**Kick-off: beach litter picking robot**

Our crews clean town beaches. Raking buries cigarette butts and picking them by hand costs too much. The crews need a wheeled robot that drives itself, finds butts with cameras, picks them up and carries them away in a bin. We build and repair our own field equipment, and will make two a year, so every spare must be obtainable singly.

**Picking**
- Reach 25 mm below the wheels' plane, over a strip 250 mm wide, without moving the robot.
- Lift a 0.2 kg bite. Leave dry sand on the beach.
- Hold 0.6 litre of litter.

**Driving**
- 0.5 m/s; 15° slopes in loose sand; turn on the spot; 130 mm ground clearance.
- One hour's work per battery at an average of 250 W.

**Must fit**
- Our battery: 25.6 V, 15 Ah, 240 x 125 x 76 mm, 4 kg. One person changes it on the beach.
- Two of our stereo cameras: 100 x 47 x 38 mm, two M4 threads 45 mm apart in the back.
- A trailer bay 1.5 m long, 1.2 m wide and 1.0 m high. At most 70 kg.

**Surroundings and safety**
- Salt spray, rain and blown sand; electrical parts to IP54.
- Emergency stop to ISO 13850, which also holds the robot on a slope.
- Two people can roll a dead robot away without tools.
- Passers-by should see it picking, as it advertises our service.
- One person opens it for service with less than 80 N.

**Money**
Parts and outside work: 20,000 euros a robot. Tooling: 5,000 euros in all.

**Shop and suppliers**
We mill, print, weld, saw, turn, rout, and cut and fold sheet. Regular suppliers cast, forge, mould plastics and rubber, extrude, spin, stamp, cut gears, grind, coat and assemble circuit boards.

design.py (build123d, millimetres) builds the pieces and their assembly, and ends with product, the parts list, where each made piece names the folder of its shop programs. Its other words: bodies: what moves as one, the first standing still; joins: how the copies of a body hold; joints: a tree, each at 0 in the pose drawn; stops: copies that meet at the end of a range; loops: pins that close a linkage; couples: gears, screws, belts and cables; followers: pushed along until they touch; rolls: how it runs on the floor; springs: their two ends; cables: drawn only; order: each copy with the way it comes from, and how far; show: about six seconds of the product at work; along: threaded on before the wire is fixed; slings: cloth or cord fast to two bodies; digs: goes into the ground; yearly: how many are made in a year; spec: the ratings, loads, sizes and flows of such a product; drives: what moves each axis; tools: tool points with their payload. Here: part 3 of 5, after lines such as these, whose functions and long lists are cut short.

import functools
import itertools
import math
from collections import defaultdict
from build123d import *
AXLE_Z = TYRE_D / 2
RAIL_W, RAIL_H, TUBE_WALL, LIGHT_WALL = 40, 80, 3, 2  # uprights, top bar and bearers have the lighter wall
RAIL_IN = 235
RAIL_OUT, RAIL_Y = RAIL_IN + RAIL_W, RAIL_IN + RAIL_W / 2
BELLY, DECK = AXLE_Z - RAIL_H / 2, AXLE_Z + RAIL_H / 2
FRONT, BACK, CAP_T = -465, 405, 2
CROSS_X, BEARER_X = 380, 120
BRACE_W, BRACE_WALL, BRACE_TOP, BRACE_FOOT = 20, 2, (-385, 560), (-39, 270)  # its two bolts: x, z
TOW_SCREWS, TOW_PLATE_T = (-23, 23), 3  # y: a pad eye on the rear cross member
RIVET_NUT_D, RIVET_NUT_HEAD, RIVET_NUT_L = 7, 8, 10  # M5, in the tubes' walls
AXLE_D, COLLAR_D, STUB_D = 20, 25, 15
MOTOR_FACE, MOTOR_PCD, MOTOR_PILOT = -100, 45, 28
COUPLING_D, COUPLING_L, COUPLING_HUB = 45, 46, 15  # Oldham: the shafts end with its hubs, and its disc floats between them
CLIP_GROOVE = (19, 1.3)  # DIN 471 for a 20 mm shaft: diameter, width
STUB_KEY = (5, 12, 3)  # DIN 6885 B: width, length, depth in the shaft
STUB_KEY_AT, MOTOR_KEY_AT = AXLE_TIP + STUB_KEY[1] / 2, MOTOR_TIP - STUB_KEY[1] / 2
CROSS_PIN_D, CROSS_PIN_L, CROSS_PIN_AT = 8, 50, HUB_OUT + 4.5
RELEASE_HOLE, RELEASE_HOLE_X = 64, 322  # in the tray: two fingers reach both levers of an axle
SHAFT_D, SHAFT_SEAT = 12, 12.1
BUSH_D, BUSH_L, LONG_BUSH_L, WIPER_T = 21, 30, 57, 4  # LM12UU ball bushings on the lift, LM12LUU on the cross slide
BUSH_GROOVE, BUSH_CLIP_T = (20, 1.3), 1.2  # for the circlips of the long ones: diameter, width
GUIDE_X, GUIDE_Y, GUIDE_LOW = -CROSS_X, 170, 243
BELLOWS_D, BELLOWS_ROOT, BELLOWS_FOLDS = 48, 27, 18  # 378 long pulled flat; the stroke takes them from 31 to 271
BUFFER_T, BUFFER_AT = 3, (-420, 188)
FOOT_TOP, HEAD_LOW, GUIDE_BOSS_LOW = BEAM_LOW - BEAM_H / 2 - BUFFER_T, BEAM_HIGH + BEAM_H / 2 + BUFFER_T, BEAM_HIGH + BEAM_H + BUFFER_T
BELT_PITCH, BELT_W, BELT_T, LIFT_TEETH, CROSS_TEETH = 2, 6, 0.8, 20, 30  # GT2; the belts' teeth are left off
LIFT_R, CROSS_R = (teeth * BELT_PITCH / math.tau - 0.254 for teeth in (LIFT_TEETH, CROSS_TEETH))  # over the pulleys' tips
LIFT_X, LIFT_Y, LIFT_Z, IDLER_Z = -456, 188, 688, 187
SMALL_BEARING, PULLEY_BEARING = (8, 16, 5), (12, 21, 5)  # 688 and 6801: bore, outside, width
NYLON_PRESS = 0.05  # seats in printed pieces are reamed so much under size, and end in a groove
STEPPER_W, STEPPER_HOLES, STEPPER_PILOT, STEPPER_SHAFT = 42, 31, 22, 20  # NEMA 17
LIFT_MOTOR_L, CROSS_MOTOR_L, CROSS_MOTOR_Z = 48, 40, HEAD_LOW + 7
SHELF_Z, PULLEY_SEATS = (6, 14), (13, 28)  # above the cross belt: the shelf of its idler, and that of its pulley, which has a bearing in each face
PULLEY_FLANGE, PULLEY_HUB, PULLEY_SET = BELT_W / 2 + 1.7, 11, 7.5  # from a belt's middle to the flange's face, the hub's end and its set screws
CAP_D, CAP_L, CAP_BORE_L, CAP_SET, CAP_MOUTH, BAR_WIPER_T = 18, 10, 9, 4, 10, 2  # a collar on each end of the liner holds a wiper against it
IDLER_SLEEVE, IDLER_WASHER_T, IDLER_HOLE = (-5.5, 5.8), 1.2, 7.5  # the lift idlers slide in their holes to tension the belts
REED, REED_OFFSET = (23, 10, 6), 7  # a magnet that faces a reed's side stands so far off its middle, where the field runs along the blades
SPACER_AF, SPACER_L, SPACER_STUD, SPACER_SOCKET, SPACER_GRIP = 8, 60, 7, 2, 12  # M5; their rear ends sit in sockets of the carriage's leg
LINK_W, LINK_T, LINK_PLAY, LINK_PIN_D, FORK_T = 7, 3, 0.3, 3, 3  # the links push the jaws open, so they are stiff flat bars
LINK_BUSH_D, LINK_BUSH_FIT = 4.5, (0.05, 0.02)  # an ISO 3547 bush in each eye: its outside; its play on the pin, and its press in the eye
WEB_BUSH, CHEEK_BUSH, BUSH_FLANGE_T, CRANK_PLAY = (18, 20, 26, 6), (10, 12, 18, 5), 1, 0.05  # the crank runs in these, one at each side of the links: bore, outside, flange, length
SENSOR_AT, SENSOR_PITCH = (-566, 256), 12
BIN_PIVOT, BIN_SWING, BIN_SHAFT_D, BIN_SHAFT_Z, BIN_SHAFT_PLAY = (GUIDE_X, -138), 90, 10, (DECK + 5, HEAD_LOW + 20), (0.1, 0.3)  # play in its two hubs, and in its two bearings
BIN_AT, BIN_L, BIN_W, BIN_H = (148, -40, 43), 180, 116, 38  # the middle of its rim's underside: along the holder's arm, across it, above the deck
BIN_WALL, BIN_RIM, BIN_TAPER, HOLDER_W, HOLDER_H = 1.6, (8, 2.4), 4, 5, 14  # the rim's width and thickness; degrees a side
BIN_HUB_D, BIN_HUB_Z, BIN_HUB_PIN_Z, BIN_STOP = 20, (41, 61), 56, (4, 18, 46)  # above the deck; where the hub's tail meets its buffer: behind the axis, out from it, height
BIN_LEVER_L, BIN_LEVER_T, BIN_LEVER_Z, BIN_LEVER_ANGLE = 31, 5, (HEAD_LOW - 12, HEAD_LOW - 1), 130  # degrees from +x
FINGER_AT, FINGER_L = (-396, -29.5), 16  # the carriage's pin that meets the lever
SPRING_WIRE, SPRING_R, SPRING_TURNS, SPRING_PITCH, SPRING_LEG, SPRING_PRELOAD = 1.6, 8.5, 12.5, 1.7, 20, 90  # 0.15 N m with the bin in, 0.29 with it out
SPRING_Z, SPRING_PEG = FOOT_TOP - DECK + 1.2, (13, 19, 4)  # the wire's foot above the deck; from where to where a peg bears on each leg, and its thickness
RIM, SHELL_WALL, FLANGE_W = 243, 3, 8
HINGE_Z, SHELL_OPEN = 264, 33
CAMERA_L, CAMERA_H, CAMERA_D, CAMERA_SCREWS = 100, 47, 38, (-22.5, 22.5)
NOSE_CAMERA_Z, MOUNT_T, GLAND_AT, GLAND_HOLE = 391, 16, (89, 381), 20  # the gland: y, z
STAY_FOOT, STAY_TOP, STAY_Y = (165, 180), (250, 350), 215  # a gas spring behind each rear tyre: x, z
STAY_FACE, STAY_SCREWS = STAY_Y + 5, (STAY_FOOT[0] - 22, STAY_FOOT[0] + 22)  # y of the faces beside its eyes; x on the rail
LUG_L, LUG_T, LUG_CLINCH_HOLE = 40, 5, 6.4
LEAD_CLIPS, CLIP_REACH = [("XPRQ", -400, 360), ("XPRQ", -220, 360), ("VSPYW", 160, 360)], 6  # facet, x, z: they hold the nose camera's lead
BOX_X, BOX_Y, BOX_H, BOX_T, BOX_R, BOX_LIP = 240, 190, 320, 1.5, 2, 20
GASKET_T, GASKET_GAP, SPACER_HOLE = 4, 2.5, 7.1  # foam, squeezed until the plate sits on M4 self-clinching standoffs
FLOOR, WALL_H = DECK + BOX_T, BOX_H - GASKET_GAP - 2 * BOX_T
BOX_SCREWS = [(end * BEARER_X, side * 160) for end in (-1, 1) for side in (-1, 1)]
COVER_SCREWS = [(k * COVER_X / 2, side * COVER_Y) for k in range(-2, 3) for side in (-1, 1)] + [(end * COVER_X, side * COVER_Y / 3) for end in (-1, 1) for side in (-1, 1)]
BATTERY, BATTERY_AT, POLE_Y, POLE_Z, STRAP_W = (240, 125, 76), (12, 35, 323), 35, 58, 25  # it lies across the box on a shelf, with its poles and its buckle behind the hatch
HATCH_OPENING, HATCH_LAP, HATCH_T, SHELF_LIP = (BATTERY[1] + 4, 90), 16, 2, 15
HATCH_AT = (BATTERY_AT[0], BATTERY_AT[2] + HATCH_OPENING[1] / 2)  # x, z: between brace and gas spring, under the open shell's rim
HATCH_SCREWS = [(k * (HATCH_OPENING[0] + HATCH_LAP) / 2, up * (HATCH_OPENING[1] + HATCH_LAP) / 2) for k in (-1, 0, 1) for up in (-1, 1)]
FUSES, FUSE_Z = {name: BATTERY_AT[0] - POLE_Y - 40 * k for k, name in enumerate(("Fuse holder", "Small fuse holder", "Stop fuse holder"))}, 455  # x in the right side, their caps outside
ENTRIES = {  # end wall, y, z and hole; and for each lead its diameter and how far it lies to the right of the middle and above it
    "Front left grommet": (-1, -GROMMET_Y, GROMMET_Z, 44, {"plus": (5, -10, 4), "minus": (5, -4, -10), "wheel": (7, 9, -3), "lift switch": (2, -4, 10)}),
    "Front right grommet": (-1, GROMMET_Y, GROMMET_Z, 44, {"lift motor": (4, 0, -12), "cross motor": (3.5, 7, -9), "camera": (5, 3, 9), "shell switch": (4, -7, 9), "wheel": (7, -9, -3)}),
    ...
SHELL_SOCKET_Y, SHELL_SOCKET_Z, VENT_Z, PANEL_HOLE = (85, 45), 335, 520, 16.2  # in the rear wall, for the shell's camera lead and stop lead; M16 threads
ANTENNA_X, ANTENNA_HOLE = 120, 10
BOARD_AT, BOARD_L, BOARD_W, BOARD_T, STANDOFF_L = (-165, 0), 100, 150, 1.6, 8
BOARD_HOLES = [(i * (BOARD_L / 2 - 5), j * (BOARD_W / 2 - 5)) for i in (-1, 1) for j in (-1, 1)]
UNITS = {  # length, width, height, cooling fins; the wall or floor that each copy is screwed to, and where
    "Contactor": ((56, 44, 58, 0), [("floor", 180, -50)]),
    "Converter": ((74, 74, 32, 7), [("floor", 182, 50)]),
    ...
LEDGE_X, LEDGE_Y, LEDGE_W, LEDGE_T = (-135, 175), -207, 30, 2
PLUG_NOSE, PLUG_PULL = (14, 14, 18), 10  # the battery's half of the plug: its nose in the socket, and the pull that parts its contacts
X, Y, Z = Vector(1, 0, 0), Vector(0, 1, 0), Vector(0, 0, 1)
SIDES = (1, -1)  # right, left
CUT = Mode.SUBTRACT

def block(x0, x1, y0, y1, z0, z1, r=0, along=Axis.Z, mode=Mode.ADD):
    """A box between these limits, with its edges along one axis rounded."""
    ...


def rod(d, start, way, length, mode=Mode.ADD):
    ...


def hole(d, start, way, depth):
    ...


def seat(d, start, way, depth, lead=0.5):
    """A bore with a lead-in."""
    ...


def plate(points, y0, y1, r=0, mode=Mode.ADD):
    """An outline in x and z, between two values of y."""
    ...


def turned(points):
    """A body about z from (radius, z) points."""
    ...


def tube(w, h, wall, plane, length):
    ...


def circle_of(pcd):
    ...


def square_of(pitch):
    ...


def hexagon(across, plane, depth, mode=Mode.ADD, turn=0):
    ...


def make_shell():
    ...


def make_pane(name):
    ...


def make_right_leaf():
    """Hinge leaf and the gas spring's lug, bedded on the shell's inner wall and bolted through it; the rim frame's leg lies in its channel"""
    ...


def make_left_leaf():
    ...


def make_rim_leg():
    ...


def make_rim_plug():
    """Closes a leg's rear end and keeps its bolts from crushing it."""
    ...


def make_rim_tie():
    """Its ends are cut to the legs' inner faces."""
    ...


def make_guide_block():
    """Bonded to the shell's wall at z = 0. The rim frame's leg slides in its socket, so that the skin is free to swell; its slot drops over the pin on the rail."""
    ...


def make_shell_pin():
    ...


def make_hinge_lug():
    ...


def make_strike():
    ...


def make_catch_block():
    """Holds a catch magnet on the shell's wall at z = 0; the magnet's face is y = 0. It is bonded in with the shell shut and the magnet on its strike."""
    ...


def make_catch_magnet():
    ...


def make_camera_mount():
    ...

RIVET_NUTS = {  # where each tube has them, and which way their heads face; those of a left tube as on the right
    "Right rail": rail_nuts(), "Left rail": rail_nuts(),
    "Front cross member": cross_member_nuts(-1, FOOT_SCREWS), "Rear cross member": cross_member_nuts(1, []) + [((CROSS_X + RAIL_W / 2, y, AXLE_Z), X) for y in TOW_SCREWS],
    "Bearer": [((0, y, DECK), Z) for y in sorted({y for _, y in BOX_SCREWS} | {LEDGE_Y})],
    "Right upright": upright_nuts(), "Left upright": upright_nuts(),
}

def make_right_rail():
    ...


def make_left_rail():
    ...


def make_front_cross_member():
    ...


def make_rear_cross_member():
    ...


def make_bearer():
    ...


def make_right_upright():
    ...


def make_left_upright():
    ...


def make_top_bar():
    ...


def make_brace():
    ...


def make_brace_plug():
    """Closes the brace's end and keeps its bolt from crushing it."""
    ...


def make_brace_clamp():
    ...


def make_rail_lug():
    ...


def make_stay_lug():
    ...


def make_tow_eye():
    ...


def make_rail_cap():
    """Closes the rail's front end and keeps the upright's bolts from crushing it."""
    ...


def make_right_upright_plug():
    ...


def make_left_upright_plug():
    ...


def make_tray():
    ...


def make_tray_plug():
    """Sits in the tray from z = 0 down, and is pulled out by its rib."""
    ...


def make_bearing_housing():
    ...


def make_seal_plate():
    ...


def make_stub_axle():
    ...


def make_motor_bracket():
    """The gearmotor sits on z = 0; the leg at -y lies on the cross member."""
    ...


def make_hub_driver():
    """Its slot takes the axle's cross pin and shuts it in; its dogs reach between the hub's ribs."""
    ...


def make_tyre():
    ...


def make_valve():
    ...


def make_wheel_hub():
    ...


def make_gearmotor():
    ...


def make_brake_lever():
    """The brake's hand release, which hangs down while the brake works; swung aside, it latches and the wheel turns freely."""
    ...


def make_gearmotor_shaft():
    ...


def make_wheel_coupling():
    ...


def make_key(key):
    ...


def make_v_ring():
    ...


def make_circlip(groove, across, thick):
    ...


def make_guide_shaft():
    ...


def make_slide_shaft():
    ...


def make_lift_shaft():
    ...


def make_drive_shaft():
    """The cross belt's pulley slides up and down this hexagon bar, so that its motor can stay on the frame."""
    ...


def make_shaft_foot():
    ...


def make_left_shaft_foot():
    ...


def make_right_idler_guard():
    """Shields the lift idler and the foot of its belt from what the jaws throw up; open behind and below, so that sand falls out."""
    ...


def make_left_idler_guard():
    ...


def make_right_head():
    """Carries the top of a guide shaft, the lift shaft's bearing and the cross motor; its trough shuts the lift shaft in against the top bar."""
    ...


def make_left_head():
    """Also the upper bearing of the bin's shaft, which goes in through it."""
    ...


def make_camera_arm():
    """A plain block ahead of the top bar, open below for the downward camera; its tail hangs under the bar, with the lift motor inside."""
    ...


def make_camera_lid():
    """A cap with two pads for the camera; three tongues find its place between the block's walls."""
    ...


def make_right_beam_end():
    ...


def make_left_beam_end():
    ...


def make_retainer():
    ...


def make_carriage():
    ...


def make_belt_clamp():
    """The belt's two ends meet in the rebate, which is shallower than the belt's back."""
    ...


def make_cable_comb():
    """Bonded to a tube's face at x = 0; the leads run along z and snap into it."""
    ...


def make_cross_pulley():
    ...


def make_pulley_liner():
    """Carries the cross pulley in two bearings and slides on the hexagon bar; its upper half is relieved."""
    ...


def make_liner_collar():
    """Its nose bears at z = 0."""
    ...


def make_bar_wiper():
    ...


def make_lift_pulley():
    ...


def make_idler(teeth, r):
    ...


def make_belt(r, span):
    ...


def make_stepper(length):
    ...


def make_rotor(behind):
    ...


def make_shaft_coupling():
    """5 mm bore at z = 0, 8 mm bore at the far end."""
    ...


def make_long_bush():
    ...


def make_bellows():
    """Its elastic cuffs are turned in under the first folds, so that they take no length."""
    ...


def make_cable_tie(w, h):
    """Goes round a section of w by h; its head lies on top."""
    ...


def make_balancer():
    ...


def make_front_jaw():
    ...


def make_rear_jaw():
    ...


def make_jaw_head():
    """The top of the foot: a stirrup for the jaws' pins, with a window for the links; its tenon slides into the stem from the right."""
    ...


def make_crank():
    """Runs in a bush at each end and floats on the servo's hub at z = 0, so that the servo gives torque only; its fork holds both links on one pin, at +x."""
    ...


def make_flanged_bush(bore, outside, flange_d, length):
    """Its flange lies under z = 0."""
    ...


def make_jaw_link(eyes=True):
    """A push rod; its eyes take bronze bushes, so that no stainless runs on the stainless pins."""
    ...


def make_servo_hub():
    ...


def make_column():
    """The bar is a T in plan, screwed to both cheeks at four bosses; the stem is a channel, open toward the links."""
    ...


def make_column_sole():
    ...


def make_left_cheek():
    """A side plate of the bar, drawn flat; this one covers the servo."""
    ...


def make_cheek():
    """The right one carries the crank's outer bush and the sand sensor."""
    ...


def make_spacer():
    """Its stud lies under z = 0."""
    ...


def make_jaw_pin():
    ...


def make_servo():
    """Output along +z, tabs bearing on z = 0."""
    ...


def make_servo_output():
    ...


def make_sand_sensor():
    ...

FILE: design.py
BIN_PINS = (DECK + BIN_HUB_PIN_Z, sum(BIN_LEVER_Z) / 2)  # z of the cross pins in holder and lever
SPRING_ENDS = [(SPRING_LEG, SPRING_R, 0), (SPRING_LEG, -SPRING_R, SPRING_TURNS * SPRING_PITCH)]

def make_bin():
    """Slotted at the foot of its walls, so that the sand blows out; tapered, so that it drops into its holder; lifted by its rim."""
    l, w, (rim, thick) = BIN_L / 2, BIN_W / 2, BIN_RIM
    with BuildPart() as basket:
        block(-l - rim, l + rim, -w - rim, w + rim, 0, thick, 8 + rim)
        with BuildSketch() as outside:
            RectangleRounded(BIN_L, BIN_W, 8)
        extrude(outside.sketch, -BIN_H, taper=BIN_TAPER)
        with BuildSketch() as inside:
            RectangleRounded(BIN_L - 2 * BIN_WALL, BIN_W - 2 * BIN_WALL, 8 - BIN_WALL)
        extrude(inside.sketch, BIN_WALL - BIN_H, taper=BIN_TAPER, mode=CUT)
        block(BIN_WALL - l, l - BIN_WALL, BIN_WALL - w, w - BIN_WALL, 0, thick, 8 - BIN_WALL, mode=CUT)
        with GridLocations(0, 8, 1, 12):
            block(-l, l, -2, 2, 4 - BIN_H, 20 - BIN_H, 1.9, Axis.X, CUT)
        with GridLocations(8, 0, 20, 1):
            block(-2, 2, -w, w, 4 - BIN_H, 20 - BIN_H, 1.9, Axis.Y, CUT)
    return basket.part


def bin_hub(low, high, pin_z):
    """Bored for the shaft, and reamed for a cross pin along y."""
    seat(BIN_SHAFT_D + BIN_SHAFT_PLAY[0], (0, 0, high), -Z, high - low)
    seat(LINK_PIN_D - NYLON_PRESS, (0, -BIN_HUB_D / 2, pin_z), Y, BIN_HUB_D, 0.3)


def make_bin_holder():
    """A ring on an arm; under its hub are the spring's arbor and peg, and beside it the tail that meets the buffer."""
    l, w, (x, y, z), (low, high), (near, far, thick), (behind, out, stop_z) = BIN_L / 2 + 0.5, BIN_W / 2 + 0.5, BIN_AT, BIN_HUB_Z, SPRING_PEG, BIN_STOP
    rim, leg, foot = x - l - BIN_RIM[0] - 1, SPRING_R + SPRING_WIRE / 2, FOOT_TOP - DECK + 0.5
    with BuildPart() as holder:
        block(x - l - 2 * HOLDER_W, x + l + HOLDER_W, y - w - HOLDER_W, y + w + HOLDER_W, z - HOLDER_H, z, 8 + HOLDER_W)
        plate([(0, low), (SPRING_LEG + 4, low), (SPRING_LEG + 10, z - HOLDER_H), (x - l, z - HOLDER_H), (x - l, z), (rim, z), (SPRING_LEG, high), (0, high)], -5, 5)
        block(x - l, x + l, y - w, y + w, z - HOLDER_H, z, 8, mode=CUT)
        with BuildSketch(Plane((x, y, z))) as mouth:
            RectangleRounded(2 * l + 3, 2 * w + 3, 9.5)
        extrude(mouth.sketch, -1.5, taper=45, mode=CUT)  # lead-in
        rod(BIN_HUB_D, (0, 0, low), Z, high - low)
        rod(1.8 * (SPRING_R - SPRING_WIRE / 2), (0, 0, foot), Z, low - foot)
        block(near, far, -leg - thick, 0, low, low + 4)
        block(near, far, -leg - thick, -leg, low - 6, low)
        block(-behind, behind, -out - 6, 0, low, stop_z + 5)
        bin_hub(foot, high, BIN_HUB_PIN_Z)
    return holder.part


def make_bin_lever():
    """The carriage's finger runs along its radial face."""
    high = BIN_LEVER_Z[1] - BIN_LEVER_Z[0]
    with BuildPart() as lever:
        rod(BIN_HUB_D, (0, 0, 0), Z, high)
        with Locations(Rot(0, 0, BIN_LEVER_ANGLE - 90)):
            block(0, BIN_LEVER_L, 0, BIN_LEVER_T, 0, high, 1)
        bin_hub(0, high, high / 2)
    return lever.part


def make_bin_shaft():
    with BuildPart() as shaft:
        rod(BIN_SHAFT_D, (0, 0, 0), Z, BIN_SHAFT_Z[1] - BIN_SHAFT_Z[0])
        chamfer(shaft.edges().filter_by(GeomType.CIRCLE), 0.8)
        for z in BIN_PINS:
            hole(LINK_PIN_D + 0.1, (0, -BIN_SHAFT_D / 2, z - BIN_SHAFT_Z[0]), Y, BIN_SHAFT_D)
    return shaft.part


def make_bin_spring():
    """A right-hand torsion spring, which winds tighter as the bin swings out."""
    with BuildPart() as spring:
        add(make_ring(2 * SPRING_R - SPRING_WIRE - 0.1, 2 * SPRING_R + SPRING_WIRE + 0.1, -SPRING_WIRE / 2 - 0.05, SPRING_ENDS[1][2] + SPRING_WIRE / 2 + 0.05))  # its close coils are drawn as a ring
        for tip in SPRING_ENDS:
            rod(SPRING_WIRE, tip, -X, SPRING_LEG)
    return spring.part


# ---------------------------------------------------------------- electrics

BATTERY_SEAT, RIM_FACE, HATCH_FACE = Plane(BATTERY_AT, Y, Z), Plane((0, 0, DECK + WALL_H + BOX_T)), Plane((HATCH_AT[0], BOX_Y, HATCH_AT[1]), X, Y)


def unit_frames(name):
    """Where the copies of an electric unit stand; z points away from the sheet that holds them."""
    frames = {"floor": lambda a, b: Plane((a, b, FLOOR)), "ledge": lambda a, b: Plane((a, b, DECK + LEDGE_T)),
              "front": lambda a, b: Plane((BOX_T - BOX_X, a, b), Y, X), "rear": lambda a, b: Plane((BOX_X - BOX_T, a, b), -Y, -X)}
    return [(where, frames[where](a, b)) for where, a, b in UNITS[name][1]]


def unit_screws(name):
    length, width = UNITS[name][0][:2]
    return [(way * (length / 2 - 6), way * (width / 2 - 8)) for way in (-1, 1)]


def make_unit(name):
    length, width, height, fins = UNITS[name][0]
    with BuildPart() as unit:
        block(-length / 2, length / 2, -width / 2, width / 2, 0, height, 3)
        if fins:
            with GridLocations(length / (fins + 2), 0, fins, 1):
                block(-2, 2, -width / 2, width / 2, height - 8, height, mode=CUT)
        for x, y in unit_screws(name):
            hole(4, (x, y, 0), Z, 8)
        if name == "Battery socket":
            plug_nose(0.1, CUT)
    return unit.part


def plug_nose(play=0, mode=Mode.ADD):
    (length, _, height, _), (reach, w, h) = UNITS["Battery socket"][0], PLUG_NOSE
    block(-length / 2, reach + play - length / 2, -w / 2 - play, w / 2 + play, height - 4 - h - play, height - 4 + play, 2, Axis.X, mode)


def make_battery_plug():
    """The battery's half, drawn in the socket's place: it is screwed to nothing, and is pulled by its handle."""
    length, width, height, _ = UNITS["Battery socket"][0]
    with BuildPart() as plug:
        block(-1.5 * length, -length / 2, -width / 2, width / 2, 0.5, height, 3)
        plug_nose()
        block(-1.5 * length + 4, -1.5 * length + 10, -width / 2, width / 2, height - 4, height + 16, 2.5, Axis.Y)
    return plug.part


def unit_holes(*walls):
    for name in UNITS:
        for where, frame in unit_frames(name):
            for point in unit_screws(name) if where in walls else ():
                hole(4.5, frame.from_local_coords(point), -frame.z_dir, 3)


def make_box_body():
    """Floor and end walls; the sides and the rim are welded on all round."""
    t, y = BOX_T, BOX_Y - BOX_T
    with BuildPart() as body:
        block(-BOX_X, BOX_X, -y, y, 0, 2 * BOX_H, BOX_R + t, Axis.Y)
        block(t - BOX_X, BOX_X - t, -y, y, t, 2 * BOX_H, BOX_R, Axis.Y, CUT)
        block(-BOX_X, BOX_X, -y, y, WALL_H, 2 * BOX_H, mode=CUT)
        for x, at in BOX_SCREWS:
            hole(5.5, (x, at, 0), Z, t)
        for x, at in BOARD_HOLES:
            hole(4.2, (BOARD_AT[0] + x, BOARD_AT[1] + at, 0), Z, t)
        with Locations((0, 0, -DECK)):
            for at, z in [*((at, SHELL_SOCKET_Z) for at in SHELL_SOCKET_Y), (0, VENT_Z)]:
                hole(PANEL_HOLE, (BOX_X, at, z), -X, t)
            for end, at, z, d, _ in ENTRIES.values():
                hole(d, (end * BOX_X, at, z), X * -end, t)
            unit_holes("floor", "front", "rear")
    return body.part


def make_left_box_side():
    """Drawn flat, with y up."""
    with BuildPart() as side:
        block(-BOX_X, BOX_X, 0, 2 * BOX_H, -BOX_T / 2, BOX_T / 2, BOX_R + BOX_T)
        block(-BOX_X, BOX_X, WALL_H, 2 * BOX_H, -BOX_T, BOX_T, mode=CUT)
    return side.part


def make_right_box_side():
    w, h = (size / 2 for size in HATCH_OPENING)
    with BuildPart() as side:
        add(make_left_box_side())
        with Locations((HATCH_AT[0], HATCH_AT[1] - DECK)):
            block(-w, w, -h, h, -BOX_T, BOX_T, 3, mode=CUT)
            with Locations(*HATCH_SCREWS):
                Hole(SPACER_HOLE / 2)
        with Locations(*((x, FUSE_Z - DECK) for x in FUSES.values())):
            Hole(PANEL_HOLE / 2)
    return side.part


def flange(l, w, lap, thick, screws, hole_d, r=1):
    """A flat ring of this length and width outside, or with no lap a plate."""
    with BuildPart() as ring:
        block(-l / 2, l / 2, -w / 2, w / 2, 0, thick, r)
        if lap:
            block(lap - l / 2, l / 2 - lap, lap - w / 2, w / 2 - lap, 0, thick, 3, mode=CUT)
        with Locations(*screws):
            Hole(hole_d / 2)
    return ring.part


def make_box_rim():
    return flange(2 * BOX_X, 2 * BOX_Y, BOX_LIP, BOX_T, COVER_SCREWS, SPACER_HOLE)


def make_box_gasket():
    return flange(2 * BOX_X - 2, 2 * BOX_Y - 2, BOX_LIP - 2, GASKET_T, COVER_SCREWS, SPACER_HOLE + 0.4)


def make_hatch():
    return flange(*(size + 2 * HATCH_LAP for size in HATCH_OPENING), 0, HATCH_T, HATCH_SCREWS, 4.5, HATCH_LAP / 2)


def make_hatch_gasket():
    return flange(*(size + 2 * HATCH_LAP - 1 for size in HATCH_OPENING), HATCH_LAP - 1, GASKET_T, HATCH_SCREWS, SPACER_HOLE + 0.4, HATCH_LAP / 2 - 0.5)


def make_box_cover():
    with BuildPart() as cover:
        add(flange(2 * BOX_X, 2 * BOX_Y, 0, BOX_T, COVER_SCREWS, 4.5))
        hole(ANTENNA_HOLE, (ANTENNA_X, 0, 0), Z, BOX_T)  # the antenna's pad seals it
    return cover.part


def make_battery_shelf():
    """A trough from side to side, level with the hatch's sill; x runs across the box, from the battery's middle."""
    w, t, ends = HATCH_OPENING[0] / 2, BOX_T, [side * (BOX_Y - BOX_T) - BATTERY_AT[1] for side in SIDES]
    with BuildPart() as shelf:
        block(*ends, -w - t, w + t, -t, 2 * SHELF_LIP, BOX_R + t, Axis.X)
        block(*ends, -w, w, 0, 3 * SHELF_LIP, BOX_R, Axis.X, CUT)
        block(*ends, -w - t, w + t, SHELF_LIP, 2 * SHELF_LIP, mode=CUT)
        for end in SIDES:
            block(end * (BATTERY[0] / 2 - 0.5), end * (BATTERY[0] / 2 + 2.5), -STRAP_W / 2 - 1, STRAP_W / 2 + 1, -t, 0, 1, mode=CUT)
    return shelf.part


def make_ledge():
    """Carries the battery plug and the two main terminals beside the box."""
    with BuildPart() as ledge, Locations((0, -LEDGE_Y, -DECK)):
        block(*LEDGE_X, LEDGE_Y - LEDGE_W / 2, LEDGE_Y + LEDGE_W / 2, DECK, DECK + LEDGE_T, 4)
        for x in (-BEARER_X, BEARER_X):
            hole(5.5, (x, LEDGE_Y, DECK), Z, LEDGE_T)
        unit_holes("ledge")
    return ledge.part


def make_controller_board():
    with BuildPart() as board:
        block(-BOARD_L / 2, BOARD_L / 2, -BOARD_W / 2, BOARD_W / 2, 0, BOARD_T)
        with Locations(*BOARD_HOLES):
            Hole(3.2 / 2)
    return board.part


def make_battery():
    l, w, h = BATTERY
    with BuildPart() as battery:
        block(-l / 2, l / 2, -w / 2, w / 2, 0, h, 6, Axis.X)
        for side in SIDES:
            rod(14, (l / 2, side * POLE_Y, POLE_Z), X, 8)
    return battery.part


def make_strap():
    l, h = BATTERY[0] / 2, BATTERY[2]
    with BuildPart() as strap:
        block(-l - 1.5, l + 1.5, -STRAP_W / 2, STRAP_W / 2, -BOX_T - 1.5, h + 1.5, 1.5, Axis.Y)
        block(-l, l, -STRAP_W, STRAP_W, -BOX_T, h, mode=CUT)
        block(l, l + 9, -STRAP_W / 2 - 3, STRAP_W / 2 + 3, h / 2 - 20, h / 2 + 20, 3, Axis.X)  # cam buckle
    return strap.part


def make_grommet(hole_d, wall, leads):
    """Sits in a wall from z = 0 down; its membrane is pierced for each lead, and grips it."""
    r = hole_d / 2
    with BuildPart() as grommet:
        turned([(0, 3), (r + 2.5, 3), (r + 4, 0), (r, 0), (r, -wall), (r + 1.5, -wall), (r, -wall - 3), (0, -wall - 3)])
        for d, x, y in leads:
            hole(d, (x, y, 3), -Z, wall + 6)
    return grommet.part


def make_camera():
    """Looks along +z; its sockets are at -x."""
    with BuildPart() as camera:
        block(-CAMERA_L / 2, CAMERA_L / 2, -CAMERA_H / 2, CAMERA_H / 2, 0, CAMERA_D, 6)
        fillet(camera.faces().sort_by(Axis.Z)[-1].edges(), 2)
        block(-39, 43, -13, 13, CAMERA_D - 3, CAMERA_D, 3, mode=CUT)
        rod(14, (-CAMERA_L / 2, -5, 16), -X, 12)  # M12 Ethernet socket
        rod(8, (-CAMERA_L / 2, 13, 16), -X, 9)  # M8 socket
        rod(10, (-CAMERA_L / 2 - 5, 13, 16), -X, 4)  # its cap
        rod(6, (-CAMERA_L / 2, 5, 6), -X, 10)  # earth stud
        for x in CAMERA_SCREWS:
            hole(4, (x, 0, 0), Z, 8)
    return camera.part


def make_camera_face():
    with BuildPart() as face:
        block(-39, 43, -13, 13, CAMERA_D - 3, CAMERA_D - 0.5, 3)
        for x, d in ((-29, 12), (-8, 16), (21, 12), (36, 7)):
            seat(d - 3, (x, 0, CAMERA_D - 0.5), -Z, 1.6, 1.5)
    return face.part


def make_camera_plug():
    with BuildPart() as plug:
        turned([(0, 0), (7.5, 0), (7.5, 9), (6, 9), (6, 11), (7.5, 11), (7.5, 34), (5, 42), (0, 42)])
    return plug.part


def make_stop_button():
    with BuildPart() as button:
        turned([(0, -42), (10, -42), (10, -14), (11, -14), (11, 0), (15, 0), (15, 6), (9, 6), (9, 11), (20, 11), (20, 16), (14, 21), (0, 22)])
    return button.part


def make_reset_button():
    with BuildPart() as button:
        turned([(0, -42), (10, -42), (10, -14), (11, -14), (11, 0), (15, 0), (15, 9), (12, 9), (12, 8), (0, 8)])
    return button.part


def make_shell_socket():
    """A panel socket with its plug in it; the wall lies under z = 0."""
    with BuildPart() as socket:
        turned([(0, -18), (6, -18), (6, -10), (8, -10), (8, 0), (10, 0), (10, 4), (6, 4), (6, 7), (7.5, 7), (7.5, 40), (5, 48), (0, 48)])
    return socket.part


def make_fuse_holder():
    """For a 6.3 x 32 cartridge, which comes out with the cap; the wall lies under z = 0."""
    with BuildPart() as holder:
        turned([(0, -40), (4, -40), (6, -36), (6, -10), (8, -10), (8, 0), (10.5, 0), (10.5, 4), (9, 4), (9, 16), (8, 17), (0, 17)])
    return holder.part


def make_box_vent():
    with BuildPart() as vent:
        turned([(0, -10), (8, -10), (8, 0), (10, 0), (10, 6), (8, 8), (0, 8)])
    return vent.part


def make_lead_clip():
    """Sticks to a wall at z = 0; the lead runs along x."""
    with BuildPart() as clip:
        block(-12.5, 12.5, -10, 10, -1.5, 0, 2)
        block(-5, 5, -4.5, 4.5, -CLIP_REACH - 3.5, -1)
        hole(5.1, (-5, 0, -CLIP_REACH), X, 10)
        block(-5, 5, -1.8, 1.8, -CLIP_REACH - 4, -CLIP_REACH, mode=CUT)
    return clip.part


def make_antenna():
    with BuildPart() as antenna:
        rod(56, (0, 0, 0), Z, 16)
        fillet(antenna.edges().sort_by(Axis.Z)[-1], 8)
    return antenna.part


def make_reed_switch():
    with BuildPart() as switch:
        block(-REED[0] / 2, REED[0] / 2, -REED[1] / 2, REED[1] / 2, 0, REED[2], 1)
    return switch.part


# ---------------------------------------------------------------- other bought parts

def make_stay_tube():
    with BuildPart() as part:
        turned([(0, 6), (4, 6), (4, 24), (9, 28), (9, 160), (4.05, 160), (4.05, 150), (7.05, 150), (7.05, 50), (0, 50)])
        rod(16, (0, -4.75, 0), Y, 9.5)
        hole(8.1, (0, -5, 0), Y, 10)
    return part.part


def make_stay_rod(length):
    with BuildPart() as part:
        turned([(0, 142), (7, 142), (7, 150), (4, 150), (4, length - 6), (0, length - 6)])
        rod(16, (0, -4.75, length), Y, 9.5)
        hole(8.1, (0, -5, length), Y, 10)
    return part.part


def make_rail_plug():
    w, h = RAIL_W / 2, RAIL_H / 2
    with BuildPart() as plug:
        block(0, CAP_T, -w, w, -h, h, 1, Axis.X)
        block(CAP_T, 16, TUBE_WALL - w, w - TUBE_WALL, TUBE_WALL - h, h - TUBE_WALL, 2, Axis.X)
        block(CAP_T, 16, 6 - w, w - 6, 6 - h, h - 6, mode=CUT)
    return plug.part


def make_ring(bore, d, z0, z1):
    with BuildPart() as ring:
        rod(d, (0, 0, z0), Z, z1 - z0)
        if bore:
            Hole(bore / 2)
    return ring.part


def hex_socket(across, top, depth):
    hexagon(across, Plane.XY.offset(top), -depth, CUT)


HEADS = {"ISO7380": {3: (5.7, 1.65), 4: (7.6, 2.2), 5: (9.5, 2.75), 6: (10.5, 3.3), 8: (14, 4.4)}, "ISO4762": {3: (5.5, 3), 5: (8.5, 5), 6: (10, 6)},
         "TAPPING": {2.9: (5.5, 2.4), 4.2: (8, 3.5)}, "ISO4026": {3: (3, 0), 4: (4, 0)}}


def make_screw(standard, d, length):
    across, high = HEADS[standard][d]
    r, edge = d / 2, {"ISO7380": (0.15, 0.4), "ISO4762": (0.9, 0.9), "TAPPING": (0.55, 0.65), "ISO4026": (0, 0)}[standard]
    tip = [(0.1 * d, -length), (r, 0.8 * d - length)] if standard == "TAPPING" else [(0.76 * r, -length), (r, 0.24 * r - length)]
    head = [(across / 2, 0), (across / 2, edge[0] * high), (edge[1] * across / 2, high)] if high else []
    with BuildPart() as screw:
        turned([(0, -length), *tip, (r, 0), *head, (0, high)])
        hex_socket(d / 2, high, 0.4 * d)
    return screw.part


def make_shoulder_screw(length):
    with BuildPart() as screw:
        turned([(0, -length - 11), (3, -length - 11), (3, -length), (3.98, -length), (3.98, 0), (6.5, 0), (6.5, 5.5), (0, 5.5)])
        hex_socket(4, 5.5, 3)
    return screw.part


def make_rivet_nut():
    r, head = RIVET_NUT_D / 2, RIVET_NUT_HEAD / 2
    with BuildPart() as nut:  # as set; the fold that it throws up behind the wall is left off
        turned([(2.75, 0), (head, 0), (r, r - head), (r, -RIVET_NUT_L), (2.5, -RIVET_NUT_L), (2.5, -3.5), (2.75, -3.5)])
    return nut.part


def make_clinch_nut():
    with BuildPart() as nut:
        turned([(2.5, -0.9), (LUG_CLINCH_HOLE / 2, -0.9), (LUG_CLINCH_HOLE / 2, 0), (4.35, 0), (4.35, 2), (2.5, 2)])
    return nut.part


def make_dowel(d, length):
    with BuildPart() as pin:
        rod(d, (0, 0, 0), Z, length)
        chamfer(pin.edges().filter_by(GeomType.CIRCLE), d / 10)
    return pin.part


def make_nut(d, across, high, collar=0):
    with BuildPart() as nut:
        hexagon(across, Plane.XY, high)
        if collar:
            rod(across - 1, (0, 0, high), Z, collar)
        Hole(d / 2)
    return nut.part


def make_e_clip():
    with BuildPart() as clip:
        add(make_ring(4, 9, 0, 0.7))
        block(0, 5, -1.6, 1.6, 0, 0.7, mode=CUT)
    return clip.part


def make_buffer():
    with BuildPart() as buffer:
        turned([(0, 0), (5, 0), (4.2, -BUFFER_T), (0, -BUFFER_T)])
    return buffer.part


# ---------------------------------------------------------------- parts list

BLUE, NAVY, BLACK, BRIGHT = "#1488d0 plastic", "#14305a plastic", "black plastic", "aluminium"
SECTION, SHEET = "aluminium 6063-T6", "aluminium 5052-H32"
PIECES = {}


def made(name, maker, material, finish, *sizes, **words):
    PIECES[name] = (functools.partial(maker, *sizes), {"folder": name.lower().replace(" ", "_"), "material": material, "finish": finish, **words})


def bought(name, what, maker, *sizes, **words):
    PIECES[name] = (functools.partial(maker, *sizes), {"bought": what, **words})


def tapped(d, starts, way, depth):
    pitch = {3: 0.5, 4: 0.7, 5: 0.8, 16: 1.5, 22: 1}[d]
    return [{"male": False, "d": d, "pitch": pitch, "from": Vector(*p), "to": Vector(*p) + way * depth} for p in starts]


def fastener(what):
    """Lists a standard screw under its own name."""
    standard, size = what.split()
    name = {"ISO7380": "Button screw", "ISO4762": "Cap screw", "ISO4026": "Set screw", "TAPPING": "Tapping screw"}[standard] + " " + size
    bought(name, what, make_screw, standard, *map(float, size.lstrip("M").split("x")), finish="stainless steel")
    return name


PANES = {"ACB": "Brow pane", "BCD": "Corner pane", "BDF": "Side pane", "ABE": "Roof side pane", "BFE": "Quarter pane", "AcC": "Front pane", "AEe": "Roof pane", "COD": "Chin corner pane", "CcoO": "Chin pane"}

made("Shell", make_shell, "PA6", "white plastic")
for name, pane in PANES.items():
    made(pane, make_pane, "PC", "clear", name)
made("Right leaf", make_right_leaf, "PA12", "white plastic")
made("Left leaf", make_left_leaf, "PA12", "white plastic")
made("Hinge lug", make_hinge_lug, SECTION, BRIGHT)
made("Strike", make_strike, "stainless steel 430", "stainless steel")
made("Catch block", make_catch_block, "PA12", "white plastic")
made("Guide block", make_guide_block, "PA12", "white plastic")
made("Rim leg", make_rim_leg, SECTION, BRIGHT)
made("Rim tie", make_rim_tie, SECTION, BRIGHT)
made("Rim plug", make_rim_plug, "PA12", "white plastic")
made("Stay lug", make_stay_lug, "aluminium 6061-T6", BRIGHT, threads=[{"male": False, "d": 6, "pitch": 1, "from": [0, 0, 0], "to": [0, RAIL_IN - STAY_FACE, 0]}])
made("Camera mount", make_camera_mount, "ASA", "white plastic")
for name, maker in (("Right rail", make_right_rail), ("Left rail", make_left_rail), ("Front cross member", make_front_cross_member), ("Rear cross member", make_rear_cross_member),
                    ("Bearer", make_bearer), ("Right upright", make_right_upright), ("Left upright", make_left_upright), ("Top bar", make_top_bar), ("Brace", make_brace)):
    made(name, maker, SECTION, BRIGHT)
made("Rail cap", make_rail_cap, "PA12", BLACK)
made("Tray", make_tray, SHEET, BRIGHT)
made("Ledge", make_ledge, SHEET, BRIGHT)
made("Bearing housing", make_bearing_housing, "aluminium 6061-T6", BRIGHT)
made("Seal plate", make_seal_plate, "stainless steel 316", "stainless steel")
made("Stub axle", make_stub_axle, "stainless steel 303", "stainless steel")
made("Motor bracket", make_motor_bracket, "stainless steel 304", "stainless steel")
made("Guide shaft", make_guide_shaft, "stainless steel 420", "stainless steel")
made("Slide shaft", make_slide_shaft, "stainless steel 420", "stainless steel")
for name, maker in (("Lift shaft", make_lift_shaft), ("Drive shaft", make_drive_shaft), ("Jaw pin", make_jaw_pin)):
    made(name, maker, "stainless steel 316", "stainless steel")
for name, maker in (("Brace clamp", make_brace_clamp), ("Rail lug", make_rail_lug), ("Brace plug", make_brace_plug)):
    made(name, maker, "ASA", BLUE)
for name, maker in (("Hub driver", make_hub_driver), ("Cable comb", make_cable_comb), ("Right upright plug", make_right_upright_plug), ("Left upright plug", make_left_upright_plug),
                    ("Shaft foot", make_shaft_foot), ("Left shaft foot", make_left_shaft_foot)):
    made(name, maker, "PA12", BLUE)
for name, maker in (("Right head", make_right_head), ("Left head", make_left_head), ("Camera arm", make_camera_arm)):
    made(name, maker, "PA12", "#2353a4 plastic")
for name, maker in (("Right beam end", make_right_beam_end), ("Left beam end", make_left_beam_end), ("Carriage", make_carriage), ("Belt clamp", make_belt_clamp), ("Column", make_column),
                    ("Crank", make_crank), ("Bin", make_bin), ("Bin holder", make_bin_holder), ("Bin lever", make_bin_lever)):
    made(name, maker, "PA12", NAVY)
made("Camera lid", make_camera_lid, "PA12", "#c2c0ba plastic")
for name, maker in (("Jaw head", make_jaw_head), ("Front jaw", make_front_jaw), ("Rear jaw", make_rear_jaw)):
    made(name, maker, "PA12", "white plastic")
made("Jaw link", make_jaw_link, "stainless steel 316", "stainless steel")
made("Bin shaft", make_bin_shaft, "aluminium 6061-T6", BRIGHT)
made("Bin spring", make_bin_spring, "stainless spring steel 301", "stainless steel")
made("Right idler guard", make_right_idler_guard, "PA12", BLACK)
made("Left idler guard", make_left_idler_guard, "PA12", BLACK)
made("Retainer", make_retainer, "stainless steel 316", "stainless steel")
made("Pulley liner", make_pulley_liner, "phosphor bronze", "bronze")
made("Liner collar", make_liner_collar, "stainless steel 303", "stainless steel", threads=tapped(3, [(0, -CAP_D / 2, CAP_SET)], Y, (CAP_D - PULLEY_BEARING[0]) / 2))
made("Bar wiper", make_bar_wiper, "rubber NBR", "black rubber")
made("Cheek", make_cheek, "PC", NAVY)
made("Left cheek", make_left_cheek, "PC", NAVY)
made("Column sole", make_column_sole, "PC", "clear")
for name, maker in (("Box body", make_box_body), ("Left box side", make_left_box_side), ("Right box side", make_right_box_side), ("Battery shelf", make_battery_shelf),
                    ("Box rim", make_box_rim), ("Box cover", make_box_cover), ("Hatch", make_hatch)):
    made(name, maker, SHEET, "black paint")
for name, maker in (("Box gasket", make_box_gasket), ("Hatch gasket", make_hatch_gasket)):  # closed-cell EPDM, self-adhesive
    made(name, maker, "foam", "black rubber")
made("Controller board", make_controller_board, "FR4", "green plastic")

WHEEL = "balloon beach wheel 400 x 215, 0.17 bar, 80 kg"
bought("Tyre", WHEEL, make_tyre, material="TPU", finish="#8b8d84 rubber", grams=1500)
bought("Wheel hub", WHEEL, make_wheel_hub, material="PP", finish=BLACK, grams=650)
bought("Valve", WHEEL, make_valve, material="PP", finish=BLACK)
GEARMOTOR = "brushless planetary gear motor 24 V 100 W, 100:1, 30 rpm, with Hall encoder and spring-applied brake with latching hand release, IP65"
bought("Gearmotor", GEARMOTOR, make_gearmotor, finish="blackened steel", grams=2000, threads=tapped(5, circle_of(MOTOR_PCD), -Z, 10))
bought("Gearmotor shaft", GEARMOTOR, make_gearmotor_shaft, material="steel C45", finish="steel", grams=50)
bought("Brake lever", GEARMOTOR, make_brake_lever, material="stainless steel 304", finish="#c0202a paint")
bought("Wheel coupling", "Oldham coupling 45 x 46, keyed 15 mm bores 15 deep, 30 N m rated", make_wheel_coupling, finish=BRIGHT, grams=150,
       threads=tapped(4, [(COUPLING_D / 2, 0, z) for z in (STUB_KEY_AT, MOTOR_KEY_AT)], -X, 12.5))
bought("Cross pin", f"ISO2338 {CROSS_PIN_D}x{CROSS_PIN_L}", make_dowel, CROSS_PIN_D, CROSS_PIN_L, finish="stainless steel")
bought("Stub key", "parallel key DIN 6885 B 5 x 5 x 12", make_key, STUB_KEY, material="stainless steel 316", finish="stainless steel")
bought("V-ring", "V-ring seal VA 25", make_v_ring, material="rubber NBR", finish="black rubber")
for name, shaft, sizes in (("Circlip", AXLE_D, (CLIP_GROOVE[0], 25, 1.2)), ("Bush circlip", BUSH_D, (BUSH_GROOVE[0], 26, BUSH_CLIP_T))):
    bought(name, f"circlip DIN 471 {shaft} x {sizes[2]}", make_circlip, *sizes, material="stainless spring steel 301", finish="stainless steel")
for size, (bore, race, d, width) in {"6004": (20, 27, 42, 12), "688": (8, 10.6, 16, 5), "6801": (12, 14.9, 21, 5)}.items():  # stainless, with rubber seals
    bought(f"Inner ring {size}", f"BEARING {size}", make_ring, bore, race, 0, width, finish="stainless steel")
    bought(f"Outer ring {size}", f"BEARING {size}", make_ring, race + 0.1, d, 0, width, finish="stainless steel")
for axis, length, behind, what, grams in (("Lift", LIFT_MOTOR_L, LIFT_MOTOR_L + STEPPER_SHAFT, "stepper motor NEMA 17 x 48, two shaft ends, 24 V drive, 1.2 A, 0.5 N m", 370),
                                          ("Cross", CROSS_MOTOR_L, CROSS_MOTOR_L, "stepper motor NEMA 17 x 40, 24 V drive, 1.2 A, 0.45 N m", 280)):
    bought(f"{axis} motor", what, make_stepper, length, finish="blackened steel", grams=grams, threads=tapped(3, square_of(STEPPER_HOLES), -Z, 5))
    bought(f"{axis} rotor", what, make_rotor, behind, material="steel C45", finish="steel")

for axis, teeth, r, span in (("Lift", LIFT_TEETH, LIFT_R, LIFT_Z - IDLER_Z), ("Cross", CROSS_TEETH, CROSS_R, 2 * GUIDE_Y)):
    what = f"GT2 idler pulley, {teeth} teeth, ball bearings, 5 mm bore"
    bought(f"{axis} idler", what, make_idler, teeth, r, material="aluminium 6061-T6", finish=BRIGHT)
    bought(f"{axis} idler sleeve", what, make_ring, 5.05, 8, *IDLER_SLEEVE, material="stainless steel 304", finish="stainless steel")
    bought(f"{axis} belt", f"GT2 toothed belt, 6 wide, {2 * span + teeth * BELT_PITCH} long", make_belt, r, span, material="rubber CR", finish="black rubber")  # cut from the roll; drawn closed
bought("Lift pulley", "GT2 pulley, 20 teeth, 8 mm bore", make_lift_pulley, material="aluminium 6061-T6", finish=BRIGHT, threads=tapped(3, [(8, 0, -PULLEY_SET)], -X, 4))
bought("Cross pulley", "GT2 pulley, 30 teeth, 12 mm bore", make_cross_pulley, material="aluminium 6061-T6", finish=BRIGHT,
       threads=[thread for way in (X, Y) for thread in tapped(3, [Z * PULLEY_SET - way * 10], way, 4)])
bought("Pulley spacer", "bearing spacer ring 12 x 14 x 2", make_ring, PULLEY_BEARING[0] + 0.1, 14, PULLEY_HUB, PULLEY_SEATS[0], material="stainless steel 304", finish="stainless steel")
bought("Shaft coupling", "rigid shaft coupling 19 x 25, bores 5 and 8", make_shaft_coupling, material="aluminium 6061-T6", finish=BRIGHT, threads=tapped(3, [(9.5, 0, 7), (9.5, 0, 20)], -X, 5.5))
bought("Linear bearing", "sealed stainless linear ball bushing LM12UU, 12 x 21 x 30", make_ring, SHAFT_D + 0.05, BUSH_D, 0, BUSH_L, material="stainless steel 420", finish="stainless steel", grams=42)
bought("Long linear bearing", "sealed stainless linear ball bushing LM12LUU, 12 x 21 x 57", make_long_bush, material="stainless steel 420", finish="stainless steel", grams=80)
bought("Wiper", "wiper ring for a 12 shaft, 21 x 4", make_ring, SHAFT_D - 0.1, BUSH_D, 0, WIPER_T, material="rubber NBR", finish="black rubber")
bought("Bellows", f"disc bellows of coated fabric with elastic cuffs, {BELLOWS_D} outside, {BELLOWS_FOLDS} folds, 28 to 290 long", make_bellows, material="fabric", finish="black rubber")
bought("Lead tie", "cable tie 3.6 x 100", make_cable_tie, 12, 16, material="PA6", finish=BLACK)
bought("Brace tie", "cable tie 3.6 x 150", make_cable_tie, BRACE_W, BRACE_W + 2, material="PA6", finish=BLACK)
bought("Balancer", "spring reel balancer 22 N, 0.5 m of wire", make_balancer, finish=BLACK, grams=110, threads=tapped(3, square_of(STEPPER_HOLES)[::3], -Z, 5))
SERVO = "sealed standard servo motor 5 V 1.8 A, 2 N m, with position feedback"
bought("Servo", SERVO, make_servo, finish=BLACK, grams=62)
bought("Servo output", SERVO, make_servo_output, material="brass C360", finish="brass", threads=tapped(3, [(0, 0, 13)], -Z, 7))
bought("Servo hub", "servo hub, 25-tooth spline to 12 mm hexagon", make_servo_hub, material="brass C360", finish="brass")
for name, (bore, outside, rim, length) in (("Web bush", WEB_BUSH), ("Cheek bush", CHEEK_BUSH)):
    bought(name, f"flanged polymer plain bush {bore} x {outside} x {length}", make_flanged_bush, bore, outside, rim, length, material="acetal (POM)", finish="#d8d4c0 plastic")
bought("Link bush", f"wrapped bronze plain bush ISO 3547, {LINK_PIN_D} x {LINK_BUSH_D} x {LINK_T}", make_ring, LINK_PIN_D + LINK_BUSH_FIT[0], LINK_BUSH_D + LINK_BUSH_FIT[1], 0, LINK_T,
       material="phosphor bronze", finish="bronze")
bought("Spacer", f"hexagon spacer M5 x {SPACER_L}, {SPACER_AF} across flats, male and female, black anodised", make_spacer, material="aluminium 6061-T6", finish="black paint",
       threads=[{"male": True, "d": 5, "pitch": 0.8, "from": [0, 0, 0], "to": [0, 0, -SPACER_STUD]}, *tapped(5, [(0, 0, SPACER_L)], -Z, 12)])
for name, length in (("Lever pin", 10), ("Crank pin", 16), ("Finger pin", FINGER_L), ("Hub pin", BIN_HUB_D)):
    bought(name, f"ISO2338 {LINK_PIN_D}x{length}", make_dowel, LINK_PIN_D, length, finish="stainless steel")
bought("Sand sensor", "optical distance sensor 5 V", make_sand_sensor, finish="#dbe6f2 plastic", grams=14, threads=tapped(3, [(0, up * SENSOR_PITCH / 2) for up in (-1, 1)], Z, 6))
ISOLATOR = "two-pole battery plug and socket 50 A, the isolator"
bought("Battery plug", ISOLATOR, make_battery_plug, finish="#c0202a plastic", grams=35)
for name, what, finish, grams in (("Safety relay", "two-channel safety relay 18 to 32 V 2 W, three safety contacts 6 A, with cross-short detection and monitored reset", "#e8c020 plastic", 150),
                                  ("Contactor", "contactor 40 A with mirror contact, coil 18 to 32 V 4 W with diode", BLACK, 220),
                                  ("Converter", "DC converter 24 V to 12 V 120 W", BRIGHT, 280), ("Computer", "fanless vision computer with neural accelerator, 12 V 20 W", "#303236 paint", 650),
                                  ("Network switch", "5-port power-over-Ethernet switch 12 V 15 W", "#303236 paint", 220), ("Radio", "LTE router with satellite receiver 12 V 4 W", BRIGHT, 130),
                                  ("Motor driver", "dual brushless motor driver 24 V 2 x 15 A with encoder inputs", "#303236 paint", 110), ("Battery socket", ISOLATOR, "#c0202a plastic", 30),
                                  ("Terminal", "distribution terminal 50 A", "#e0a868 plastic", 25)):
    bought(name, what, make_unit, name, finish=finish, grams=grams, threads=tapped(4, unit_screws(name), Z, 8))
bought("Battery", "lithium iron phosphate battery 25.6 V 15 Ah with protection board and thermistor", make_battery, finish="#26303c plastic", grams=4000)
bought("Strap", "webbing strap 25 mm with cam buckle", make_strap, material="fabric", finish=BLACK)
PANEL_THREAD = [{"male": True, "d": 16, "pitch": 1.5, "from": [0, 0, 0], "to": [0, 0, -10]}]
for name, amps in zip(FUSES, (30, 7.5, 0.5)):
    bought(name, f"panel fuse holder IP67 with {amps} A fuse, 32 V", make_fuse_holder, finish=BLACK, grams=20, threads=PANEL_THREAD)
bought("Box vent", "membrane vent plug M16, IP67", make_box_vent, material="PA6", finish=BLACK, threads=PANEL_THREAD)
for name, (end, _, _, d, leads) in ENTRIES.items():
    bought(name, f"membrane cable grommet for a {d} mm hole, IP65", make_grommet, d, BOX_T, [(size, end * y, z) for size, y, z in leads.values()], material="rubber EPDM", finish="black rubber")
bought("Nose gland", "cable grommet for a 20 mm hole", make_grommet, GLAND_HOLE, SHELL_WALL, [(5, 0, 0)], material="rubber EPDM", finish="black rubber")
CAMERA = "industrial stereo depth camera, power over Ethernet 6 W, IP66"
bought("Camera", CAMERA, make_camera, finish="#e4e4e6 paint", grams=235, threads=tapped(4, [(x, 0) for x in CAMERA_SCREWS], Z, 8))
bought("Camera face", CAMERA, make_camera_face, material="glass", finish="#0c0c10 plastic")
bought("Camera plug", CAMERA, make_camera_plug, finish=BLACK, grams=15)
STOP = "latching emergency stop switch 22 mm, 60 V 3 A, two break contacts, IP66"
BUTTON_THREAD = [{"male": True, "d": 22, "pitch": 1, "from": [0, 0, 0], "to": [0, 0, -14]}]
bought("Stop button", STOP, make_stop_button, finish="#d01818 plastic", grams=45, threads=BUTTON_THREAD)
bought("Reset button", "push button switch 22 mm, 60 V 3 A, one make contact, IP66", make_reset_button, finish="#2050c0 plastic", grams=30, threads=BUTTON_THREAD)
bought("Stop button nut", "panel nut M22 x 1", make_nut, 22, 28, 6, material="PA6", finish=BLACK, threads=tapped(22, [(0, 0)], Z, 6))
bought("Shell socket", "M12 panel socket with its plug, 8 poles, 60 V 0.5 A, IP67", make_shell_socket, finish=BLACK, grams=40, threads=PANEL_THREAD)
bought("Socket nut", "panel nut M16 x 1.5", make_nut, 16, 19, 3, material="brass C360", finish="chrome", threads=tapped(16, [(0, 0)], Z, 3))
bought("Lead clip", "self-adhesive cable clip for 5 mm", make_lead_clip, material="PA6", finish="white plastic")
bought("Antenna", "satellite and LTE puck antenna, self-adhesive", make_antenna, finish=BLACK, grams=60)
bought("Reed switch", "sealed reed switch 100 V 0.5 A, self-adhesive", make_reed_switch, finish=BLACK)
bought("Shell switch", "sealed reed switch with two make contacts, 100 V 0.5 A, self-adhesive", make_reed_switch, finish=BLACK)
bought("Rail plug", "ribbed tube plug 80 x 40", make_rail_plug, material="HDPE", finish=BLACK)  # its ribs are left off
bought("Tray plug", f"blanking grommet for a {RELEASE_HOLE} mm hole", make_tray_plug, material="rubber EPDM", finish="black rubber")
bought("Tow eye", "oblong pad eye 62 x 20, 5 mm bow", make_tow_eye, material="stainless steel 316", finish="stainless steel")
bought("Shell pin", "locating pin 8 x 40 with cone point and M5 stud", make_shell_pin, material="stainless steel 304", finish="stainless steel",
       threads=[{"male": True, "d": 5, "pitch": 0.8, "from": [0, 0, 0], "to": [0, 0, -9]}])

HINGE = Vector(CROSS_X, 0, HINGE_Z)
OPEN = Pos(HINGE) * Rot(0, SHELL_OPEN, 0) * Pos(-HINGE)
STAY_FROM, STAY_TO = Vector(STAY_FOOT[0], 0, STAY_FOOT[1]), (OPEN * Pos(STAY_TOP[0], 0, STAY_TOP[1])).position
STAY = "gas spring 18/8, 90 N, 90 stroke, with an inner lock at full length"  # the pair gives 24 N m open, about as much as the shell weighs there, and 36 against its 44 shut
bought("Stay tube", STAY, make_stay_tube, finish="black paint", grams=130)
bought("Stay rod", STAY, make_stay_rod, (STAY_TO - STAY_FROM).length, material="stainless steel 316", finish="chrome")
for name, length in (("Hinge screw", 10), ("Stay screw", 20), ("Stay foot screw", 10)):
    bought(name, f"shoulder screw ISO 7379 8 x {length}, M6", make_shoulder_screw, length, material="stainless steel 304", finish="stainless steel",
           threads=[{"male": True, "d": 6, "pitch": 1, "from": [0, 0, -length], "to": [0, 0, -length - 11]}])
bought("Rivet nut", "rivet nut M5, knurled, with a small countersunk head", make_rivet_nut, material="stainless steel 316", finish="stainless steel", threads=tapped(5, [(0, 0, -3.5)], -Z, RIVET_NUT_L - 3.5))
bought("Clinch nut", "CLINCH M5", make_clinch_nut, finish="stainless steel")
WIDE_WASHERS = {"Wide washer M3": (3, 3.2, 9, 0.8), "Wide washer M4": (4, 4.3, 12, 1), "Wide washer": (5, 5.3, 15, IDLER_WASHER_T), "Washer M8": (8, 8.4, 24, 2)}  # size, bore, outside, thickness
for name, (size, bore, outside, thick) in WIDE_WASHERS.items():
    bought(name, f"wide washer ISO 7093 M{size}", make_ring, bore, outside, 0, thick, material="stainless steel 316", finish="stainless steel")
bought("Nut M5", "ISO7040 M5", make_nut, 5, 8, 4.7, 1.5, finish="stainless steel")
bought("Nut M6", "ISO7040 M6", make_nut, 6, 10, 5.2, 1.8, finish="stainless steel")
bought("Washer M5", "ISO7089 M5", make_ring, 5.3, 10, 0, 1, finish="stainless steel")
bought("Washer M6", "ISO7089 M6", make_ring, 6.4, 12, 0, 1.6, finish="stainless steel")
bought("Insert M4", "INSERT M4x6", make_ring, 4, 5, -6, 0)
bought("Insert M5", "INSERT M5x8", make_ring, 5, 6, -8, 0)
bought("Insert M6", "INSERT M6x8", make_ring, 6, 7, -8, 0)
bought("Long insert M6", "INSERT M6x12", make_ring, 6, 7, -12, 0)
bought("Standoff", f"STANDOFF M3x{STANDOFF_L}", make_ring, 3, 4.2, 0, STANDOFF_L)
bought("Gasket spacer", "STANDOFF M4x4", make_ring, 4, SPACER_HOLE, 0, BOX_T + GASKET_GAP, finish="stainless steel")
bought("E-clip", "DIN6799 4", make_e_clip, finish="stainless steel")
bought("Buffer", "FOOT 10x3", make_buffer)
bought("Switch magnet", "MAGNET 6x3", make_ring, 0, 6, 0, 3)
bought("Catch magnet", "channel magnet 10 x 13.5 x 5, 40 N", make_catch_magnet, finish="chrome", grams=5)
bought("Shell magnet", "MAGNET 20x3", make_ring, 0, 20, 0, 3)


# ---------------------------------------------------------------- assembly, in the order of work
# Medium thread locker goes only on screws that join metal to metal and have no locking nut. No liquid locker or retaining compound comes near polycarbonate or ASA, which it cracks:
# tapping screws hold by their own friction, and machine screws in or through plastic have a dry nylon patch (DIN 267-28). On polycarbonate and ASA the heads bear on wide washers,
# and are drawn to 0.3 N m (2.9 and M3), 0.6 (4.2 and M4) or 1.2 (M5), which keeps the plastic under 9 MPa
# All aluminium is anodised or powder coated, and stainless nuts, plates and brackets are set on it wet, with jointing compound

COPIES, BODIES, JOINS = defaultdict(list), defaultdict(list, frame=[]), []
JOINTS, LOOPS, COUPLES, FOLLOWERS, SPRINGS, DRIVES, STOPS_AT, SLINGS, WHEELS = ([] for _ in range(9))


class Bench:
    """Something that is put together on its own: the robot, or a group that then goes into it. All that is given to it is taken in its frame."""

    def __init__(self, name, body="frame", frame=Location()):
        self.name, self.body, self.frame, self.steps = name, body, frame.location if isinstance(frame, Plane) else frame, []

    def way(self, vector):
        return (Location((0, 0, 0), self.frame.orientation) * Pos(vector)).position

    def place(self, piece, at, body=None):
        COPIES[piece].append(self.frame * (at.location if isinstance(at, Plane) else at if isinstance(at, Location) else Pos(*at)))
        copy = f"{piece}-{len(COPIES[piece])}"
        BODIES[body or self.body].append(copy)
        return copy

    def step(self, copies, way, travel):
        if isinstance(way, list):
            self.steps.append({"put": copies, "path": [self.way(move) for move in way]})
        else:
            self.steps.append({"put": copies, "from": self.way(way), "travel": travel} if travel else {"put": copies, "in_place": "threaded"})

    def put(self, piece, at, way=Z, travel=60, body=None, **joins):
        """Puts a piece in from that way, or along a list of moves; press=, glue= and the like name what it is joined to."""
        copy = self.place(piece, at, body)
        self.step([copy], way, travel)
        JOINS.extend([copy, other, how] for how, others in joins.items() for other in ([others] if isinstance(others, str) else others))
        return copy

    def unit(self, at, way, travel, *parts):
        """Puts in the parts of a bought unit together: (piece, body)."""
        copies = [self.place(piece, at, body) for piece, body in parts]
        self.step(copies, way, travel)
        return copies

    def along(self, piece, at, way, travel=25, body=None, **joins):
        """Puts in a round piece along its own axis."""
        return self.put(piece, Plane(at, z_dir=way), way, travel, body, **joins)

    def screw(self, what, at, way, body=None):
        return self.along(fastener(what), at, way, float(what.split("x")[-1]) + 12, body)

    def screw_on(self, washer, what, at, way, body=None):
        self.along(washer, at, way, 10, body)
        return self.screw(what, Vector(at) + way * WIDE_WASHERS[washer][3], way, body)

    def buffer(self, at, way, on, body=None):
        return self.put("Buffer", Plane(at, z_dir=-way), way, 10, body, glue=on)

    def bearing(self, size, at, way, travel, turning, seat):
        inner, outer = self.unit(at, way, travel, (f"Inner ring {size}", turning), (f"Outer ring {size}", None))
        JOINS.append([outer, seat, "press"])
        return inner

    def rivet_nuts(self, tube, shift=0):
        """Sets a welded tube's rivet nuts, those of one face in one step."""
        name, faces = tube.rpartition("-")[0], defaultdict(list)
        flip = -1 if name.startswith("Left") else 1
        for (x, y, z), out in RIVET_NUTS[name]:
            way = (out.X, flip * out.Y, out.Z)
            faces[way].append(self.place("Rivet nut", Plane((x + shift, flip * y, z), z_dir=way)))
        for way, nuts in faces.items():
            self.step(nuts, Vector(way), 15)
            JOINS.extend([nut, tube, "crimp"] for nut in nuts)

    def take(self, group, way, travel):
        self.steps.append({"group": group.name, "steps": group.steps})
        self.step([f"@{group.name}"], way, travel)


def hinge(name, on, at, axis, **words):
    JOINTS.append({"name": name, "type": "hinge", "on": on, "moves": name, "at": at, "axis": axis, **words})


def hand(side):
    return "Right" if side > 0 else "Left"


def build_frame(robot):
    first = robot.put("Right rail", (0, RAIL_Y, AXLE_Z))  # TIG welds, in a jig; the axle bores are cut after welding, and the rivet nuts set after anodising
    across = [robot.put(piece, (x, 0, z), -Y, 60, weld=first) for piece, x, z in (
        ("Front cross member", -CROSS_X, AXLE_Z), ("Rear cross member", CROSS_X, AXLE_Z), ("Bearer", -BEARER_X, DECK - RAIL_W / 2), ("Bearer", BEARER_X, DECK - RAIL_W / 2))]
    last = robot.put("Left rail", (0, -RAIL_Y, AXLE_Z), -Y, 60, weld=across)
    for tube, shift in zip([first, last, *across], (0, 0, 0, 0, -BEARER_X, BEARER_X)):
        robot.rivet_nuts(tube, shift)
    back = CROSS_X + RAIL_W / 2
    robot.put("Tow eye", Plane((back, 0, AXLE_Z), Y, X), X, 20)
    for y in TOW_SCREWS:
        robot.screw("ISO7380 M5x12", (back + TOW_PLATE_T, y, AXLE_Z), X)
